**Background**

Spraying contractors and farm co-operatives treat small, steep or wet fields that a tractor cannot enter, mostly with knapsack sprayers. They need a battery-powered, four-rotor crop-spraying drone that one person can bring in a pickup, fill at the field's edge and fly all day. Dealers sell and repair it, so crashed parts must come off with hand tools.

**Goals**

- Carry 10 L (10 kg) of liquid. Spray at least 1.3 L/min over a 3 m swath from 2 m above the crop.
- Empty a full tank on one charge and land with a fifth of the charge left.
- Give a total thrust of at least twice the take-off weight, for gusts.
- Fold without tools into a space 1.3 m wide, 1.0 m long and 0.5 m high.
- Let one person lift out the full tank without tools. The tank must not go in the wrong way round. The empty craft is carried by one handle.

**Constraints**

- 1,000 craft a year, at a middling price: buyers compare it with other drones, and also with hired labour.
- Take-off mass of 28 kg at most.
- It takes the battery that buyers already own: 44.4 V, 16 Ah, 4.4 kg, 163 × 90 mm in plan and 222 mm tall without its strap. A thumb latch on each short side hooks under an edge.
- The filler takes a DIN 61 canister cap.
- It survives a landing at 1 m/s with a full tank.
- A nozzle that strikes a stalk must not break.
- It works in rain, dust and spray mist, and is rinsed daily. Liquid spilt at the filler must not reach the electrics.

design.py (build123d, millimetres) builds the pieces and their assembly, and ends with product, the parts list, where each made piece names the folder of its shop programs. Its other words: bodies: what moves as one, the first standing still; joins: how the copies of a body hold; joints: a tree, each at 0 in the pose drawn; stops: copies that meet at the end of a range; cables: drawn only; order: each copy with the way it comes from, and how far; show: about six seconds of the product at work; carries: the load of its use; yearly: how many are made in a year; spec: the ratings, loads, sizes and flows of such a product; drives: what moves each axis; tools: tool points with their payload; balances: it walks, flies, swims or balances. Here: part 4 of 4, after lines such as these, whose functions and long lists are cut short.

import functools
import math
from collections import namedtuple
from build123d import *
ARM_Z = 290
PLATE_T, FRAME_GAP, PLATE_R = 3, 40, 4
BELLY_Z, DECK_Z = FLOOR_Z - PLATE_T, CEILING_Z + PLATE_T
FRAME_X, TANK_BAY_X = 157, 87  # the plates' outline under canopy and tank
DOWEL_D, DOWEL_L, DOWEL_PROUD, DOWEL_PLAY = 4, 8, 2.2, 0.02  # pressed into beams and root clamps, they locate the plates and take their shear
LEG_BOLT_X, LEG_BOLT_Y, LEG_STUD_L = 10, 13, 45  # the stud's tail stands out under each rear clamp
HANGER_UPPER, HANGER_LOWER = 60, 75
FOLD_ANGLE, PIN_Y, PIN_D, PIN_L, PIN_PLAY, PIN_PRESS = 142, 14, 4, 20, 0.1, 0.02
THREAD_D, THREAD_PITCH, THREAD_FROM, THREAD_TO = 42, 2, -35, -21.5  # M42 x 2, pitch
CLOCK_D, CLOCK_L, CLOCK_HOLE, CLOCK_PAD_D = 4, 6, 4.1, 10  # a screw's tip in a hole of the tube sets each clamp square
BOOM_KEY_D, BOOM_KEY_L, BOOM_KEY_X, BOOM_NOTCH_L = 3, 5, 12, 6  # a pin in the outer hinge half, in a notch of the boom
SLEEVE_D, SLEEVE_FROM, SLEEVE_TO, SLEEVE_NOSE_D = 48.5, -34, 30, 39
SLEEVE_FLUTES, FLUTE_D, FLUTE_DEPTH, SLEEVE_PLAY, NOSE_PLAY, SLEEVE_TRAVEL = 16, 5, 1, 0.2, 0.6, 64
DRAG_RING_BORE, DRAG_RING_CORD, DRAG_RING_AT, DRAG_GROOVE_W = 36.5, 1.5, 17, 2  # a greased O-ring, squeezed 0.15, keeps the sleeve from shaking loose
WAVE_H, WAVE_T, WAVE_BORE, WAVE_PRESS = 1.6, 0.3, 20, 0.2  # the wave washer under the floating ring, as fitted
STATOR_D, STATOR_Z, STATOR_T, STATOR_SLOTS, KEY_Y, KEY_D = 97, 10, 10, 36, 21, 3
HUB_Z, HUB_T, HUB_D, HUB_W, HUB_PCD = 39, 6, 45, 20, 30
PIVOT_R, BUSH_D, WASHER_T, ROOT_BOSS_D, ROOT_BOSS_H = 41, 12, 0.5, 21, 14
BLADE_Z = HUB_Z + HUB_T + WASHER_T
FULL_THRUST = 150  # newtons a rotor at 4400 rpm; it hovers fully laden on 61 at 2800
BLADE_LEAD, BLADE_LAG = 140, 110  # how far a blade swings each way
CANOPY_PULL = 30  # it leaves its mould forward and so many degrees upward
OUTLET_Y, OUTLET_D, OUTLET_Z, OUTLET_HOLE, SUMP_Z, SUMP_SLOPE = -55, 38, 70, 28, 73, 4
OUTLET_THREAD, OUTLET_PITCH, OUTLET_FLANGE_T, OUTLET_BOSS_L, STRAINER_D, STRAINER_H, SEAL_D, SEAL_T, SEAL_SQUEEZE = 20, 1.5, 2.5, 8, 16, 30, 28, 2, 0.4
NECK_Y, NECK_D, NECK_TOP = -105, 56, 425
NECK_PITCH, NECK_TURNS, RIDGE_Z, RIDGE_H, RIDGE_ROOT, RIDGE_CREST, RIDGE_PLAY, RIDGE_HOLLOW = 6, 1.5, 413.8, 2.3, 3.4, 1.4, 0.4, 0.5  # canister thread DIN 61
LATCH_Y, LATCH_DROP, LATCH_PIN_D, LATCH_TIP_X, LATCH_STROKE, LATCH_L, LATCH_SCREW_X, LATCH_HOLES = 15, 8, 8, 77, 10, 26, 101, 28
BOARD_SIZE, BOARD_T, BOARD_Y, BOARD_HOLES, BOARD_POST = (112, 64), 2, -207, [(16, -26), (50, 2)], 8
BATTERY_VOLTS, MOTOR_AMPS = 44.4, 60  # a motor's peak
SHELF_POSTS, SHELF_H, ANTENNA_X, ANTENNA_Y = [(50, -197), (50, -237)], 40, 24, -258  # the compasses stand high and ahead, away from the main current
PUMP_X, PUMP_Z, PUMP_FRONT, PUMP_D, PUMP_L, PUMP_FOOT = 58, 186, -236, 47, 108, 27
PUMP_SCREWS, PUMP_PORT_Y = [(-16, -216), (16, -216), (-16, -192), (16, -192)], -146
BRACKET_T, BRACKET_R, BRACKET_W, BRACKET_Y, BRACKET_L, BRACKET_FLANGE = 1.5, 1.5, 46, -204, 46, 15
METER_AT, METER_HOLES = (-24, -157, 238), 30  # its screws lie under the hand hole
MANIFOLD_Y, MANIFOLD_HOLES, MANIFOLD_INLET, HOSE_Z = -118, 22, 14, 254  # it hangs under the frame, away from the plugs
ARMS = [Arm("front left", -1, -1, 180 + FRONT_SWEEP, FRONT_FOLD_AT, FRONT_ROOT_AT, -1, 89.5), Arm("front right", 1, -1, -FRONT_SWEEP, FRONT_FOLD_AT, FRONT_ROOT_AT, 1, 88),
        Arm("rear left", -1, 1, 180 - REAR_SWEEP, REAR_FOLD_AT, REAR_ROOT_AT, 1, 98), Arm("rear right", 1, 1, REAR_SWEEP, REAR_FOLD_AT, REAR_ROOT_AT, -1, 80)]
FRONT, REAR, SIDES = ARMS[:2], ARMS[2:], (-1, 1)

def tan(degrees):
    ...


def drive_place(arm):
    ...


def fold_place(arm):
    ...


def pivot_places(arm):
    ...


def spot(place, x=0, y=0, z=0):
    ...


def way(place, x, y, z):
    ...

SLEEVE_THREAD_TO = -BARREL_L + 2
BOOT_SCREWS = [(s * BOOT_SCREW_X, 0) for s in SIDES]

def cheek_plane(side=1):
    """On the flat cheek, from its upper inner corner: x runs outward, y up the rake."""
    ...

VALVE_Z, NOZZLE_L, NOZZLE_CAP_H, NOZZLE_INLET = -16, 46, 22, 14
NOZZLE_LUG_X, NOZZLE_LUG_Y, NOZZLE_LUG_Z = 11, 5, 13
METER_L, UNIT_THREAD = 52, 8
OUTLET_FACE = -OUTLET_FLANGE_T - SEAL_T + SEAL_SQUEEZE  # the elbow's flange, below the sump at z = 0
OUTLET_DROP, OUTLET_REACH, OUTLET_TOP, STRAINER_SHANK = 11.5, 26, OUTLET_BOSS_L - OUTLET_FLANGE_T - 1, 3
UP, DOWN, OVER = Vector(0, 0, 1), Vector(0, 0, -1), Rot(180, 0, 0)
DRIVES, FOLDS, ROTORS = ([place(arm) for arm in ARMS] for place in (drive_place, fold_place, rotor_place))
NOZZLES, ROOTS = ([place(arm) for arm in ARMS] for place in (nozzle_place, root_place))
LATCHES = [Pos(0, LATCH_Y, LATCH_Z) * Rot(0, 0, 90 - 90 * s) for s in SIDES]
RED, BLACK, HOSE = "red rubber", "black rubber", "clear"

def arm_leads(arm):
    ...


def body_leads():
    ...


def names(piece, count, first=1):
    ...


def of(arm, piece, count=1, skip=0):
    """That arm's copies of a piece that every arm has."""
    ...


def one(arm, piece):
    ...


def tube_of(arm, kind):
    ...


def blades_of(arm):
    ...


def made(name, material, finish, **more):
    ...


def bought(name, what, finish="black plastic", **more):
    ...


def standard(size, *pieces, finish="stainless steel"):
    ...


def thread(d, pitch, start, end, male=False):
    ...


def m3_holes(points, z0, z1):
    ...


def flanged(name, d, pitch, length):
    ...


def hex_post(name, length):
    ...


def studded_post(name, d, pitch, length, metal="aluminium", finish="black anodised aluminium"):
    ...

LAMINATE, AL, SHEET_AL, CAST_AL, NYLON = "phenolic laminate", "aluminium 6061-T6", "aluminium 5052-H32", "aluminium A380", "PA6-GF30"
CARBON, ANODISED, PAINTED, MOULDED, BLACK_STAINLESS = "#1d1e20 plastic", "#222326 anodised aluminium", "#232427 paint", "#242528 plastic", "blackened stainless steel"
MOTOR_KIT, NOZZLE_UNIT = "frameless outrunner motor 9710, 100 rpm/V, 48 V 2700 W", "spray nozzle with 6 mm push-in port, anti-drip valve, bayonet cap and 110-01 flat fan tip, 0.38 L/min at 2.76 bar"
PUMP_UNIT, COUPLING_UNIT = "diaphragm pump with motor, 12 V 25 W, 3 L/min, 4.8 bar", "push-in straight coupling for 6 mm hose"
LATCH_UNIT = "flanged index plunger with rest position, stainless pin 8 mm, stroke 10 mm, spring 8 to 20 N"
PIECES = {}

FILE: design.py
for entry in (
    *(made(name, LAMINATE, CARBON) for name in ("Belly plate", "Deck plate", "Rear bottom plate", "Rear top plate", "Cage ring", "Cage tray", "Antenna shelf")),
    *(made(name, AL, ANODISED) for name in ("Side beam", "Pillar", "Front stub", "Rear stub", "Front boom", "Rear boom", "Outer hinge", "Stator carrier", "Rotor bell", "Hub", "Nozzle rod", "Blade bush", "Root clamp")),
    *(made(name, "aluminium 6063-T6", ANODISED) for name in ("Leg saddle", "Leg cap")),
    *(made(name, AL, "#17181a paint") for name in ("Left skid", "Right skid")),
    *(made(name, SHEET_AL, ANODISED) for name in ("Shroud", "Pump bracket", "Left trough", "Right trough", "Bulkhead", "Housing lid", "Boot plate", "Hub strap")),
    *(made(name, NYLON, MOULDED) for name in ("Motor cover", "CW blade", "CCW blade")),
    made("Inner hinge", CAST_AL, PAINTED, threads=[thread(THREAD_D, THREAD_PITCH, (THREAD_FROM, 0, 0), (THREAD_TO, 0, 0), True)]),
    made("Lock sleeve", NYLON, MOULDED, threads=[thread(THREAD_D, THREAD_PITCH, (SLEEVE_FROM, 0, 0), (SLEEVE_THREAD_TO, 0, 0))]),
    made("Motor housing", CAST_AL, PAINTED),
    made("Rotor shaft", "stainless steel 303", "stainless steel"),
    made("Bearing spacer", AL, "aluminium"),
    made("Skid foam", "foam", "#ea4650 foam"),
    made("Nozzle boot", "silicone", BLACK),
    made("Canopy", "ABS", "#cf1a24 paint"),
    made("Corner insert", "acrylic", "black plastic"),
    made("Tank", "HDPE", "#f0f1fa plastic"),
    made("Filler cap", "PP", "#f5d820 plastic"),
    made("Cap gasket", "rubber FKM", BLACK),
    made("Tank pad", "rubber EPDM", BLACK),
    made("Power board", "FR4", "green"),
    flanged("Frame bolt", 3, 0.5, 10), flanged("Beam screw", 4, 0.7, 10), flanged("Clocking screw", CLOCK_D, 0.7, CLOCK_L),
    standard("ISO4762 M3x20", "Leg bolt", finish=BLACK_STAINLESS), standard("ISO4762 M3x12", "Hinge screw", "Housing screw", finish=BLACK_STAINLESS),
    bought("Leg stud", f"stainless socket screw M3 x {LEG_STUD_L}, threaded up to its head", BLACK_STAINLESS, material="stainless steel 304", threads=[thread(3, 0.5, (0, 0, 0), (0, 0, -LEG_STUD_L), True)]),
    standard("ISO4762 M4x16", "Hub screw", finish=BLACK_STAINLESS), standard("ISO4762 M5x12", "Blade bolt", finish=BLACK_STAINLESS),
    standard("ISO7380 M3x6", "Board screw", "Trough screw", "Latch screw", "Bulkhead screw"), standard("ISO7380 M3x8", "Saddle screw", "Spacer screw", "Shroud screw", "Panel screw", "Shelf screw", "Bracket screw", "Pump screw", "Lid screw", "Bridge screw"),
    standard("ISO7380 M3x10", "Plumbing screw"), standard("ISO7380 M3x10", "Nozzle screw", finish=BLACK_STAINLESS),
    standard("ISO7380 M3x12", "Regulator screw", "Canopy screw", "Boot screw"), standard("ISO7380 M4x8", "Carrier screw"), standard("ISO7380 M4x10", "Pillar screw", "Tray screw"), standard("ISO7380 M5x10", "Shaft screw"),
    standard("ISO10511 M3", "Regulator nut", "Leg nut"), standard("CLINCH M3", "Shroud nut", "Bracket nut", "Trough nut", "Bulkhead nut"),
    standard(f"ORING {DRAG_RING_BORE}x{DRAG_RING_CORD}", "Drag ring", finish=BLACK), standard("ISO2338 3x14", "Stator dowel"), standard("BEARING 6901", "Bearing outer ring", "Bearing inner ring", finish="steel"),
    standard(f"ISO2338 {DOWEL_D}x{DOWEL_L}", "Beam dowel", "Root dowel", finish=BLACK_STAINLESS), standard(f"ISO2338 {BOOM_KEY_D}x{BOOM_KEY_L}", "Boom key"),
    hex_post("Board post", BOARD_POST), hex_post("Shelf post", SHELF_H), hex_post("Bridge post", FRAME_GAP),
    studded_post("Frame spacer", 3, 0.5, FRAME_GAP, "stainless steel 304", BLACK_STAINLESS),  # its stud holds a leg saddle and takes the landing
    studded_post("Upper hanger", 4, 0.7, HANGER_UPPER), studded_post("Lower hanger", 4, 0.7, HANGER_LOWER),
    bought("Fold pin", f"stainless coiled spring pin, ISO 8750, {PIN_D} x {PIN_L}", "stainless steel", material="stainless steel 420"),
    bought("Wave washer", f"bearing preload wave washer for a 24 mm bore, 2.8 mm free, 50 N at {WAVE_H} mm", "steel", material="stainless spring steel 301", flexible=True),
    bought("Latch body", LATCH_UNIT, grams=24), bought("Latch pin", LATCH_UNIT, "stainless steel", grams=17),
    bought("Canopy seal", "closed-cell EPDM foam edge seal for 1 mm sheet", "black foam", material="foam"),
    bought("Shaft washer", "large stainless washer DIN 9021, 5.3 x 15 x 1.2", "stainless steel", material="stainless steel 304"),
    bought("Cable bush", "rubber sleeve grommet for a 12 mm hole, 10.4 mm bore", BLACK, material="rubber EPDM"),
    bought("Hose grommet", "oval rubber grommet for a 24 x 10 slot in a 1 mm wall", BLACK, material="rubber EPDM"),
    bought("Plate grommet", "rubber grommet for a 12 mm hole in a 3 mm panel, 8 mm bore", BLACK, material="rubber EPDM"),
    bought("Phase grommet", "split rubber grommet for a 15 mm hole in a 3 mm panel, 11 mm bore", BLACK, material="rubber EPDM"),
    bought("Cable clip", "self-adhesive nylon clip for an 8 mm cable", material="PA6"), bought("Twin clip", "self-adhesive nylon clip for two 8 mm cables", material="PA6"),
    bought("Blade washer", "PTFE friction washer 12 x 20 x 0.5", material="PTFE"), bought("Blade damper", "rubber washer 12 x 20 x 1.5, 70 Shore A", BLACK, material="rubber EPDM"),
    bought("Stator", MOTOR_KIT, "copper", material="steel", grams=310),
    bought("Magnet ring", MOTOR_KIT, "#2a2b2e paint", material="steel", grams=140),
    bought("Speed controller", "potted field-oriented motor controller for 6 to 14 cells, 60 V 80 A, with 1000 uF and sockets for all its leads", "black anodised aluminium", material="aluminium", grams=70, threads=m3_holes(BOOT_SCREWS, 0, 7)),
    bought("Supply plug", "shrouded 4 mm bullet plug, 70 A, keyed by polarity", material="brass C360", grams=2), bought("Signal plug", "keyed three-pole signal plug", grams=1),
    bought("Phase plug", "keyed three-pole motor plug MT60, 60 A", "yellow plastic", grams=5),
    bought("Boot spacer", "aluminium spacer sleeve 3.2 x 5 x 4", "aluminium", material="aluminium"),
    bought("Nozzle body", NOZZLE_UNIT, material="acetal", grams=24, threads=[thread(3, 0.5, *((NOZZLE_LUG_X, y, NOZZLE_LUG_Z) for y in (-0.5, -NOZZLE_LUG_Y)))]),
    bought("Nozzle collet", NOZZLE_UNIT, material="acetal", grams=0.5), bought("Nozzle seal", NOZZLE_UNIT, BLACK, material="rubber FKM"),
    bought("Nozzle cap", NOZZLE_UNIT, "#ff6a2a plastic", material="acetal", grams=6), bought("Nozzle tip", NOZZLE_UNIT, "#35b26b plastic", material="acetal", grams=2),
    bought("Hose coupling", COUPLING_UNIT, material="acetal", grams=4), bought("Coupling collet", COUPLING_UNIT, "#3c46c8 plastic", material="acetal", grams=0.5),
    bought("Pump case", PUMP_UNIT, grams=260, threads=m3_holes(PUMP_SCREWS, PUMP_FOOT, PUMP_FOOT - 8)), bought("Pump rotor", PUMP_UNIT, "steel", material="steel", grams=80),
    bought("Flow meter", "turbine flow meter 0.3 to 6 L/min, 5 V, 8 mm push-in ports", grams=35, threads=m3_holes([(s * METER_HOLES / 2, 0) for s in SIDES], BELLY_Z - METER_AT[2], BELLY_Z - METER_AT[2] - UNIT_THREAD)),
    bought("Manifold", "push-in manifold, one 8 mm inlet and four 6 mm outlets", grams=20, threads=m3_holes([(s * MANIFOLD_HOLES / 2, 0) for s in SIDES], 0, UNIT_THREAD)),
    bought("Outlet boss", "HDPE spin-weld boss, tapped M20 x 1.5", "white plastic", material="HDPE", threads=[thread(OUTLET_THREAD, OUTLET_PITCH, (0, 0, -OUTLET_FLANGE_T), (0, 0, OUTLET_BOSS_L - OUTLET_FLANGE_T))]),
    bought("Tank outlet", "swivel outlet elbow M20 x 1.5 with shut-off coupling for 8 mm hose", "white plastic", material="PP", grams=14, threads=[thread(OUTLET_THREAD, OUTLET_PITCH, (0, 0, OUTLET_FACE), (0, 0, OUTLET_TOP), True)]),
    bought("Tank strainer", "push-in thimble strainer, 50 mesh", "white plastic", material="PP", grams=4),
    bought("Strainer seal", "flat FKM seal 20 x 28 x 2", BLACK, material="rubber FKM"),
    bought("Vent valve", "FKM duckbill valve for a 3 mm hole, opens inward at 5 mbar", "#f5d820 rubber", material="rubber FKM"),
    bought("Pump regulator", "potted pump regulator, 15 to 60 V in, 12 V 6 A out, with dry-tank signal", grams=72),
    bought("Flight controller", "flight controller with gyroscopes, accelerometers and barometer, 5 V 3 W, on its adhesive damping pad", "#34363a anodised aluminium", grams=87),
    bought("Power module", "power module, 11 to 60 V in, 5 V 3 A out, with voltage sensing", grams=41), bought("Bus hub", "CAN bus hub, 5 V", grams=30),
    bought("Radio receiver", "radio receiver and telemetry link 2.4 GHz, 5 V", grams=17), bought("Satellite receiver", "satellite receiver with compass, CAN, 5 V", grams=35),
    bought("Status lamp", "status lamp module, 5 V 1 W", grams=12),
    bought("Battery", "smart lithium polymer battery 12S 44.4 V 16 Ah, with protection and thermistor", "#2b2c2f plastic", grams=4400),
    *(bought(name, f"anti-spark two-pole power {kind}, 60 V 150 A, 300 A peak", "#3c46c8 plastic", grams=22) for name, kind in (("Battery socket", "socket"), ("Battery plug", "plug"), ("Charge plug", "charging plug"))),
    bought("Motor socket", "XT60PW board socket, 60 A", "yellow plastic", grams=6), bought("Motor plug", "XT60 cable plug, 60 A", "yellow plastic", grams=5),
):
    PIECES |= entry

SLEEVE_BACK = 360 * SLEEVE_TRAVEL / THREAD_PITCH
BODIES = {"frame": ["Belly plate-1"], "pump rotor": ["Pump rotor-1"], "filler cap": ["Filler cap-1", "Cap gasket-1", "Vent valve-1"], "left latch": ["Latch pin-1"], "right latch": ["Latch pin-2"]}
JOINTS = [{"name": "pump", "type": "hinge", "on": "frame", "moves": "pump rotor", "at": [PUMP_X, BRACKET_Y, PUMP_Z], "axis": [0, 1, 0]},
          {"name": "cap", "type": "screw", "on": "frame", "moves": "filler cap", "at": [0, NECK_Y, NECK_TOP], "axis": UP, "pitch": NECK_PITCH, "range": [0, 1080], "comes_out": True},
          *({"name": name, "type": "slide", "on": "frame", "moves": name, "at": spot(place, TANK_BAY_X), "axis": way(place, 1, 0, 0), "range": [0, LATCH_STROKE], "holds_by": [f"Latch pin-{n}", f"Latch body-{n}"]}
            for n, (name, place) in enumerate(zip(("left latch", "right latch"), LATCHES), 1))]
DRIVE_LIST = [{"joint": "pump", "by": ["Pump case-1", "Pump rotor-1"], "rated": 0.06, "peak": 0.15, "speed": 18000}]
STOPS = [{"joint": f"{side} latch", "at": end, "between": [f"Latch pin-{n}", f"Latch body-{n}"]} for n, side in ((1, "left"), (2, "right")) for end in (0, LATCH_STROKE)]
# every screw in a metal thread without a lock nut is set with medium thread locker, which no join names
# the hose couplings hang on their hoses; the charging lead hangs out on the ground and is tucked under the battery's strap to fly
JOINS = [*([nut, sheet, "press"] for sheet, *nuts in (("Shroud-1", "Shroud nut", 4), ("Pump bracket-1", "Bracket nut", 4), ("Bulkhead-1", "Bulkhead nut", 2), ("Left trough-1", "Trough nut", 4), ("Right trough-1", "Trough nut", 4, 5)) for nut in names(*nuts)),
         *([pin_copy, f"Side beam-{n % 2 + 1}", "press"] for n, pin_copy in enumerate(names("Beam dowel", 8))),
         ["Bulkhead-1", "Deck plate-1", "glue"],  # bedded in polyurethane sealant from end to end
         ["Canopy seal-1", "Bulkhead-1", "glue"], ["Outlet boss-1", "Tank-1", "weld"], ["Tank strainer-1", "Tank outlet-1", "press"],
         *([foam, ("Left skid-1", "Right skid-1")[n // 2], "glue"] for n, foam in enumerate(names("Skid foam", 4))),
         *([("Left skid-1", "Right skid-1")[n % 2], clamp, "clamp"] for n, clamp in enumerate(names("Leg saddle", 4) + names("Leg cap", 4))),
         *([insert, "Canopy-1", "glue"] for insert in names("Corner insert", 2)),
         *([pad, ("Deck plate-1", "Rear top plate-1")[n // 2], "glue"] for n, pad in enumerate(names("Tank pad", 4))),
         *(["Tank-1", pad, "rests"] for pad in names("Tank pad", 4)),  # the two latch pins hold it down, full or not, and bear the whole craft by its handle
         *([clip, "Rear top plate-1", "glue"] for clip in [*names("Cable clip", 3), "Twin clip-3"]), *([clip, "Deck plate-1", "glue"] for clip in names("Twin clip", 2)),
         *([f"{name}-1", "Deck plate-1", "glue"] for name in ("Flight controller", "Power module", "Bus hub", "Radio receiver")),
         *([antenna, "Antenna shelf-1", "glue"] for antenna in names("Satellite receiver", 2)),
         ["Battery-1", "Rear top plate-1", "snap"],  # its two thumb latches
         ["Battery plug-1", "Battery socket-1", "press"],  # held by its sprung contacts and pulled by hand, as are the motor plugs
         ["Cap gasket-1", "Filler cap-1", "press"]]  # also captive behind the thread


def fold_pose(arm):
    """Sleeve run back and both blades swung toward the fold pin."""
    swings = [(360 - arm.propeller - turn) % 360 - 180 for turn in (0, 180)]
    return {f"{arm.name} sleeve": SLEEVE_BACK, **{f"{arm.name} blade {n + 1}": -arm.hand * swing for n, swing in enumerate(swings)}}


for arm in ARMS:
    n, k, drive, fold = arm.name, ARMS.index(arm), drive_place(arm), fold_place(arm)
    BODIES[f"{n} arm"] = [tube_of(arm, "boom"), *of(arm, "Clocking screw", 1, 4), *(copy for piece, count in (
        ("Outer hinge", 1), ("Boom key", 1), ("Drag ring", 1), ("Hose grommet", 1), ("Motor housing", 1), ("Housing screw", 2), ("Cable bush", 1), ("Stator carrier", 1), ("Carrier screw", 4), ("Stator dowel", 1), ("Stator", 1), ("Bearing outer ring", 2),
        ("Wave washer", 1), ("Housing lid", 1), ("Speed controller", 1), ("Supply plug", 2), ("Signal plug", 1), ("Phase plug", 1), ("Nozzle collet", 1), ("Nozzle seal", 1),
        ("Lid screw", 4), ("Phase grommet", 1), ("Nozzle boot", 1), ("Boot spacer", 2), ("Boot plate", 1), ("Boot screw", 2), ("Nozzle rod", 1), ("Nozzle body", 1), ("Nozzle screw", 1), ("Nozzle cap", 1), ("Nozzle tip", 1), ("Hose coupling", 1), ("Coupling collet", 2)) for copy in of(arm, piece, count))]
    BODIES[f"{n} sleeve"] = of(arm, "Lock sleeve")
    BODIES[f"{n} rotor"] = of(arm, "Blade washer", 2, 8) + [copy for piece, count in (
        ("Rotor bell", 1), ("Magnet ring", 1), ("Rotor shaft", 1), ("Bearing inner ring", 2), ("Bearing spacer", 1), ("Shaft washer", 1), ("Shaft screw", 1), ("Motor cover", 1),
        ("Hub", 1), ("Hub screw", 4), ("Blade bush", 2), ("Blade washer", 2), ("Blade damper", 2), ("Hub strap", 1), ("Blade bolt", 2)) for copy in of(arm, piece, count)]
    # the sleeve locks the arm open; folded, the spring pin's friction of about 1.3 N m keeps it where it is put
    JOINTS += [{"name": f"{n} fold", "type": "hinge", "on": "frame", "moves": f"{n} arm", "at": spot(fold, 0, PIN_Y), "axis": way(fold, 0, 0, 1), "range": [0, FOLD_ANGLE], "after": fold_pose(arm), "holds_by": [one(arm, "Fold pin"), one(arm, "Outer hinge")]},
               # a union nut: it rides on the arm and screws onto the frame's hinge half; six turns free it and it slides the rest
               {"name": f"{n} sleeve", "type": "screw", "on": f"{n} arm", "moves": f"{n} sleeve", "at": spot(fold), "axis": way(fold, 1, 0, 0), "pitch": THREAD_PITCH, "range": [0, SLEEVE_BACK], "comes_out": True},
               {"name": f"{n} rotor", "type": "hinge", "on": f"{n} arm", "moves": f"{n} rotor", "at": spot(drive, 0, 0, STATOR_Z), "axis": UP * -arm.hand}]
    STOPS += [{"joint": f"{n} fold", "at": angle, "between": [one(arm, "Outer hinge"), one(arm, "Inner hinge")]} for angle in (0, FOLD_ANGLE)]
    # 100 rpm/V gives 0.095 N m an ampere: 2.3 N m in hover, 35 A lasting, 60 A at the peak; 4400 rpm under full load takes a charged battery's 48 V
    DRIVE_LIST.append({"joint": f"{n} rotor", "by": [one(arm, "Stator"), one(arm, "Magnet ring")], "rated": 3.3, "peak": 5.7, "speed": 26400})
    for i, (copy, pivot) in enumerate(zip(blades_of(arm), pivot_places(arm))):
        BODIES[f"{n} blade {i + 1}"] = [copy]
        JOINTS.append({"name": f"{n} blade {i + 1}", "type": "hinge", "on": f"{n} rotor", "moves": f"{n} blade {i + 1}", "at": spot(pivot, 0, 0, BLADE_Z + ROOT_BOSS_H / 2), "axis": UP * -arm.hand,
                       "range": [-BLADE_LAG, BLADE_LEAD], "holds_by": [of(arm, "Blade washer", 2, 8)[i], copy]})
    JOINS += [[one(arm, a), one(arm, b), how] for a, b, how in (
        ("Fold pin", "Inner hinge", "press"), ("Stator dowel", "Stator carrier", "press"), ("Stator", "Stator carrier", "glue"), ("Magnet ring", "Rotor bell", "glue"), ("Motor cover", "Rotor bell", "glue"), ("Rotor shaft", "Rotor bell", "press"),
        ("Speed controller", "Housing lid", "glue"), ("Cable bush", "Motor housing", "glue"), ("Nozzle rod", "Nozzle boot", "press"), ("Nozzle body", "Nozzle rod", "clamp"), ("Motor socket", "Motor plug", "press"),
        ("Boom key", "Outer hinge", "press"), ("Signal plug", "Speed controller", "press"), ("Phase plug", "Speed controller", "press"))]
    # hinge and housing screws are tightened to 0.6 N m: the sockets then grip their thin tubes, and the slits stay open
    JOINS += [[tube_of(arm, "stub"), one(arm, "Root clamp"), "glue"], [tube_of(arm, "stub"), one(arm, "Inner hinge"), "clamp"]]
    JOINS += [[copy, one(arm, into), "press"] for piece, into in (("Root dowel", "Root clamp"), ("Supply plug", "Speed controller"), ("Blade bush", "Hub")) for copy in of(arm, piece, 2)]
    JOINS += [[tube_of(arm, "boom"), one(arm, "Outer hinge"), "glue"], [tube_of(arm, "boom"), one(arm, "Motor housing"), "clamp"], [one(arm, "Motor socket"), "Power board-1", "solder"]]
    JOINS.append([of(arm, "Bearing outer ring", 2)[0], one(arm, "Stator carrier"), "press"])


def put(copies, start=None, travel=30, **more):
    return {"put": [copies] if isinstance(copies, str) else copies, **({"from": start, "travel": travel} if start else {}), **more}


def group(name, start, travel, *steps, **more):
    """Built aside, then brought in."""
    return [{"group": name, "steps": list(steps)}, put(f"@{name}", start, travel, **more)]


def arm_steps(arm):
    """From the root outward, each piece fixed before the next comes."""
    n, out, fold = arm.name, way(drive_place(arm), 1, 0, 0), fold_place(arm)
    return [*group(f"{n} root", UP, 45, put(of(arm, "Root clamp")), put(tube_of(arm, "stub"), out, 60), put(of(arm, "Root dowel", 2), DOWN)), put(of(arm, "Frame bolt", 6), DOWN),
            put(of(arm, "Inner hinge"), out, 50), put(of(arm, "Clocking screw"), way(fold, 0, 0, -1)), put(of(arm, "Hinge screw", 2), way(fold, 0, 1, 0), 25),
            *group(f"{n} boom", out, 30, put(of(arm, "Outer hinge")), put(of(arm, "Boom key"), way(fold, 0, 0, 1)), put(of(arm, "Drag ring"), out, 50), put(tube_of(arm, "boom"), out, 55), put(of(arm, "Hose grommet"), DOWN)),
            put(of(arm, "Fold pin"), UP), put(of(arm, "Lock sleeve"), out, arm.fold_at),
            *group(f"{n} housing", out, 50, put(of(arm, "Motor housing")), put(of(arm, "Cable bush"), -out, 55), put(of(arm, "Phase grommet"), UP)),
            put(of(arm, "Clocking screw", 1, 4), UP), put(of(arm, "Housing screw", 2), way(drive_place(arm), 0, 1, 0), 25)]


def trough_steps(side, k):
    return group(f"{side} trough", UP, 60, put(f"{side} trough-1"), put(names("Trough nut", 4, 4 * k + 1), UP, 45), put([f"Latch body-{k + 1}", f"Latch pin-{k + 1}"], DOWN), put(names("Latch screw", 2, 2 * k + 1), DOWN))


def drive_steps(arm):
    n, bearings = arm.name, list(zip(of(arm, "Bearing outer ring", 2), of(arm, "Bearing inner ring", 2)))
    return [*group(f"{n} stator", UP, 30, put(of(arm, "Stator carrier")), put(list(bearings[0]), DOWN), put(of(arm, "Bearing spacer") + of(arm, "Wave washer"), UP), put(list(bearings[1]), UP), put(of(arm, "Stator dowel"), UP), put(of(arm, "Stator"), UP)),
            put(of(arm, "Carrier screw", 4), DOWN),
            *group(f"{n} rotor", UP, 45, put(of(arm, "Rotor bell")), put(of(arm, "Magnet ring"), DOWN), put(of(arm, "Rotor shaft"), UP, 45), put(of(arm, "Motor cover"), UP, 45)),
            put(of(arm, "Shaft washer"), DOWN), put(of(arm, "Shaft screw"), DOWN, 40),
            *group(f"{n} controller", DOWN, 30, put(of(arm, "Housing lid")), put(of(arm, "Speed controller"), UP), put(of(arm, "Nozzle boot"), DOWN), put(of(arm, "Boot spacer", 2), DOWN, 60), put(of(arm, "Boot plate"), DOWN, 60), put(of(arm, "Boot screw", 2), DOWN, 60),
                   put(of(arm, "Supply plug", 2) + of(arm, "Signal plug") + of(arm, "Phase plug"), way(drive_place(arm), -1, 0, 0), 10)),
            put(of(arm, "Lid screw", 4), DOWN), put(of(arm, "Nozzle rod"), DOWN), put([one(arm, p) for p in ("Nozzle body", "Nozzle collet", "Nozzle seal", "Nozzle cap", "Nozzle tip")], DOWN),
            put(of(arm, "Nozzle screw"), way(NOZZLES[ARMS.index(arm)], 0, 1, 0), 15),
            put(of(arm, "Hose coupling") + of(arm, "Coupling collet", 2), way(drive_place(arm), 0, 1, 0))]


LEFT, RIGHT, AHEAD, BEHIND = Vector(-1, 0, 0), Vector(1, 0, 0), Vector(0, -1, 0), Vector(0, 1, 0)
# each arm's leads are plugged into the board and drawn out through the open arm, slim plugs first, before the decks go on; they are plugged into the controller while its lid hangs below the housing
ORDER = [put(["Belly plate-1", "Rear bottom plate-1"]),
         *(step for k in (1, 2) for step in group(f"beam {k}", UP, 45, put(f"Side beam-{k}"), put(names("Beam dowel", 4)[k - 1::2], DOWN), put(names("Beam dowel", 4, 5)[k - 1::2], UP))), put(names("Beam screw", 10), DOWN),
         *trough_steps("Left", 0), *trough_steps("Right", 1), put(names("Trough screw", 4), DOWN), put(names("Bridge post", 2), UP), put(names("Bridge screw", 2), DOWN),
         put("Plate grommet-1", UP), put(["Flow meter-1", "Manifold-1"], DOWN), put(names("Plumbing screw", 4), UP),
         put(names("Board post", 4), UP), put(names("Board screw", 4), DOWN),
         put("Pump regulator-1", DOWN), put(names("Regulator screw", 2), DOWN), put(names("Regulator nut", 2), UP),
         *group("pump", DOWN, 40, put("Pump bracket-1"), put(names("Bracket nut", 4), DOWN, 10), put(["Pump case-1", "Pump rotor-1"], DOWN), put(names("Pump screw", 4), UP, 65)), put(names("Bracket screw", 4), UP),
         put(names("Leg saddle", 4), DOWN), put(names("Saddle screw", 6) + names("Leg stud", 2) + names("Frame spacer", 8), UP, 50), put(names("Pillar", 6), UP), put(names("Pillar screw", 2, 7), DOWN),
         *group("power board", UP, 40, put("Power board-1"), put(names("Motor socket", 4), UP)), put(names("Board screw", 4, 5), UP),
         *(step for arm in ARMS for step in arm_steps(arm)), put(names("Motor plug", 4), BEHIND, 12),
         *group("deck", UP, 30, put("Deck plate-1"), put(names("Shelf post", 4), UP), put(names("Shelf screw", 4), DOWN), put("Plate grommet-2", UP), put(names("Twin clip", 2), DOWN),
                *group("bulkhead", UP, 30, put("Bulkhead-1"), put(names("Bulkhead nut", 2), UP), put("Canopy seal-1", UP)), put(names("Bulkhead screw", 2), DOWN)),
         *group("rear deck", UP, 30, put("Rear top plate-1"), put([*names("Cable clip", 3), "Twin clip-3"], DOWN)),
         put(names("Frame bolt", 24, 25) + names("Beam screw", 10, 11) + names("Bridge screw", 2, 3), UP), put(names("Spacer screw", 8) + names("Pillar screw", 6), UP),
         put(names("Upper hanger", 4), DOWN), put("Cage ring-1", DOWN), put(names("Lower hanger", 4), DOWN), put("Cage tray-1", DOWN), put(names("Tray screw", 4), DOWN),
         *(step for side, n in (("Left", 1), ("Right", 3)) for step in group(f"{side} skid", DOWN, 30, put(f"{side} skid-1"), put(names("Skid foam", 2, n), along=f"{side} skid-1"))),
         put(names("Leg cap", 4), DOWN), put(names("Leg bolt", 14) + names("Leg nut", 2), DOWN),
         *group("shroud", BEHIND, 90, put("Shroud-1"), put(names("Shroud nut", 4), AHEAD), put(["Battery socket-1", "Status lamp-1"], BEHIND), put(names("Panel screw", 4), BEHIND)),
         put(names("Shroud screw", 2), LEFT, 15), put(names("Shroud screw", 2, 3), RIGHT, 15),
         *(step for arm in ARMS for step in drive_steps(arm)),
         put(["Flight controller-1", "Power module-1", "Bus hub-1", "Radio receiver-1"], UP), put("Antenna shelf-1", UP), put(names("Shelf screw", 4, 5), UP), put(names("Satellite receiver", 2), UP), put(names("Tank pad", 4), UP),
         *group("canopy", Vector(0, -1, tan(CANOPY_PULL)).normalized(), 280, put("Canopy-1"), *(put(f"Corner insert-{n + 1}", cheek_plane(s).z_dir * s) for n, s in enumerate(SIDES))),
         put(names("Canopy screw", 2), LEFT, 15), put(names("Canopy screw", 2, 3), RIGHT, 15),
         *group("tank", UP, 370, put("Tank-1"), put("Outlet boss-1", DOWN), *group("outlet", DOWN, 45, put("Tank outlet-1"), put(["Strainer seal-1", "Tank strainer-1"], UP)),
                aside={f"Latch pin-{n}": way(place, LATCH_STROKE, 0, 0) for n, place in enumerate(LATCHES, 1)}),
         *group("filler cap", UP, 20, put("Filler cap-1"), put("Vent valve-1", UP), put("Cap gasket-1", DOWN), lead=NECK_PITCH, at=[0, NECK_Y, NECK_TOP]),
         put("Battery-1", UP, 180), put("Charge plug-1", BEHIND),
         *(step for arm in ARMS for step in group(f"{arm.name} hub", UP, 30, put(of(arm, "Hub")), put(of(arm, "Blade bush", 2), DOWN))),
         put(names("Hub screw", 16), UP), put(names("Blade washer", 8), UP), put(names("CW blade", 4) + names("CCW blade", 4), UP),
         put(names("Blade washer", 8, 9), UP), put(names("Blade damper", 8), UP), put(names("Hub strap", 4), UP), put(names("Blade bolt", 8), UP),
         put("Battery plug-1", UP)]  # last, so that no motor can start under someone's hands

product = {
    "name": "Four-rotor 10 L spraying drone", "yearly": 1000, "pieces": PIECES, "bodies": BODIES, "joins": JOINS, "joints": JOINTS, "stops": STOPS, "drives": DRIVE_LIST, "balances": True,
    "tools": [{"on": "Tank-1", "at": [0, -10, 255], "payload_kg": 10}],  # the payload is the liquid, taken at its middle
    "carries": [{"on": ["Tank-1"], "newtons": 100}],
    # 44.4 V rail: battery (16 Ah, 72 A in hover fully laden, 240 A at the peak) > anti-spark plug and socket, the isolator > a 6 AWG pair, side by side > power board
    #   > four XT60 plugs > 12 AWG pairs through the arms > bullet plugs > speed controllers (60 V, 80 A) > MT60 plugs > three 12 AWG phase leads each > stators (sensorless, no brake, no encoder)
    #   the battery takes up what the rotors give back; a 240 A step in the pair's 0.7 uH lifts the rail's 4400 uF by 3 V, to 53.5 V at most, and every part on it bears 60 V
    #   > 5 A fuse > power module; > 5 A fuse > pump regulator
    # 12 V rail: pump regulator (6 A) > pump (2.1 A)
    # 5 V rail: power module (3 A) > flight controller > radio receiver, flow meter, bus hub > both satellite receivers; power module > status lamp
    # signals: flight controller > each speed controller and the pump regulator; it disarms the motors on the radio's command and, on the ground, when the radio link drops; there is no stop button
    #   it also keeps the craft inside the mapped area, at 7 m/s at most and no higher than 20 m above the area's lowest ground
    # liquid: tank (vented through the cap) > strainer and outlet > pump > flow meter > manifold (8 mm hose) > arms > couplings > nozzles (6 mm hose), 1.5 L/min at 2.76 bar
    "cables": [cable for arm in ARMS for cable in arm_leads(arm)] + body_leads(),
    "order": ORDER,
    "show": [{"move": {"pump": 3600, **{f"{arm.name} rotor": 2160 for arm in ARMS}}, "seconds": 3.5, "steady": True},
             {"move": {joint: value for arm in ARMS for joint, value in fold_pose(arm).items()}, "seconds": 1.2},
             {"move": {f"{arm.name} fold": 128 if arm in FRONT else 92 for arm in ARMS}, "seconds": 1.5}],
    "spec": {"grams": 14400, "volts": BATTERY_VOLTS, "size": [None, None, 450],
             "loads": [{"on": "Hub-1", "newtons": FULL_THRUST, "way": UP, "at": spot(DRIVES[0], 0, 0, HUB_Z)}],
             "flows": [{"of": "water", "bar": 0.04, "in": [0, OUTLET_Y, ARM_Z], "out": [0, OUTLET_Y - OUTLET_REACH + 1, OUTLET_Z - OUTLET_DROP], "bore": 5},
                       {"of": "water", "bar": 2.76, "in": spot(NOZZLES[0], 0, 0, -NOZZLE_INLET), "out": spot(NOZZLES[0], 0, 0, 6 - NOZZLE_L - NOZZLE_CAP_H), "bore": 0.5}]},
}
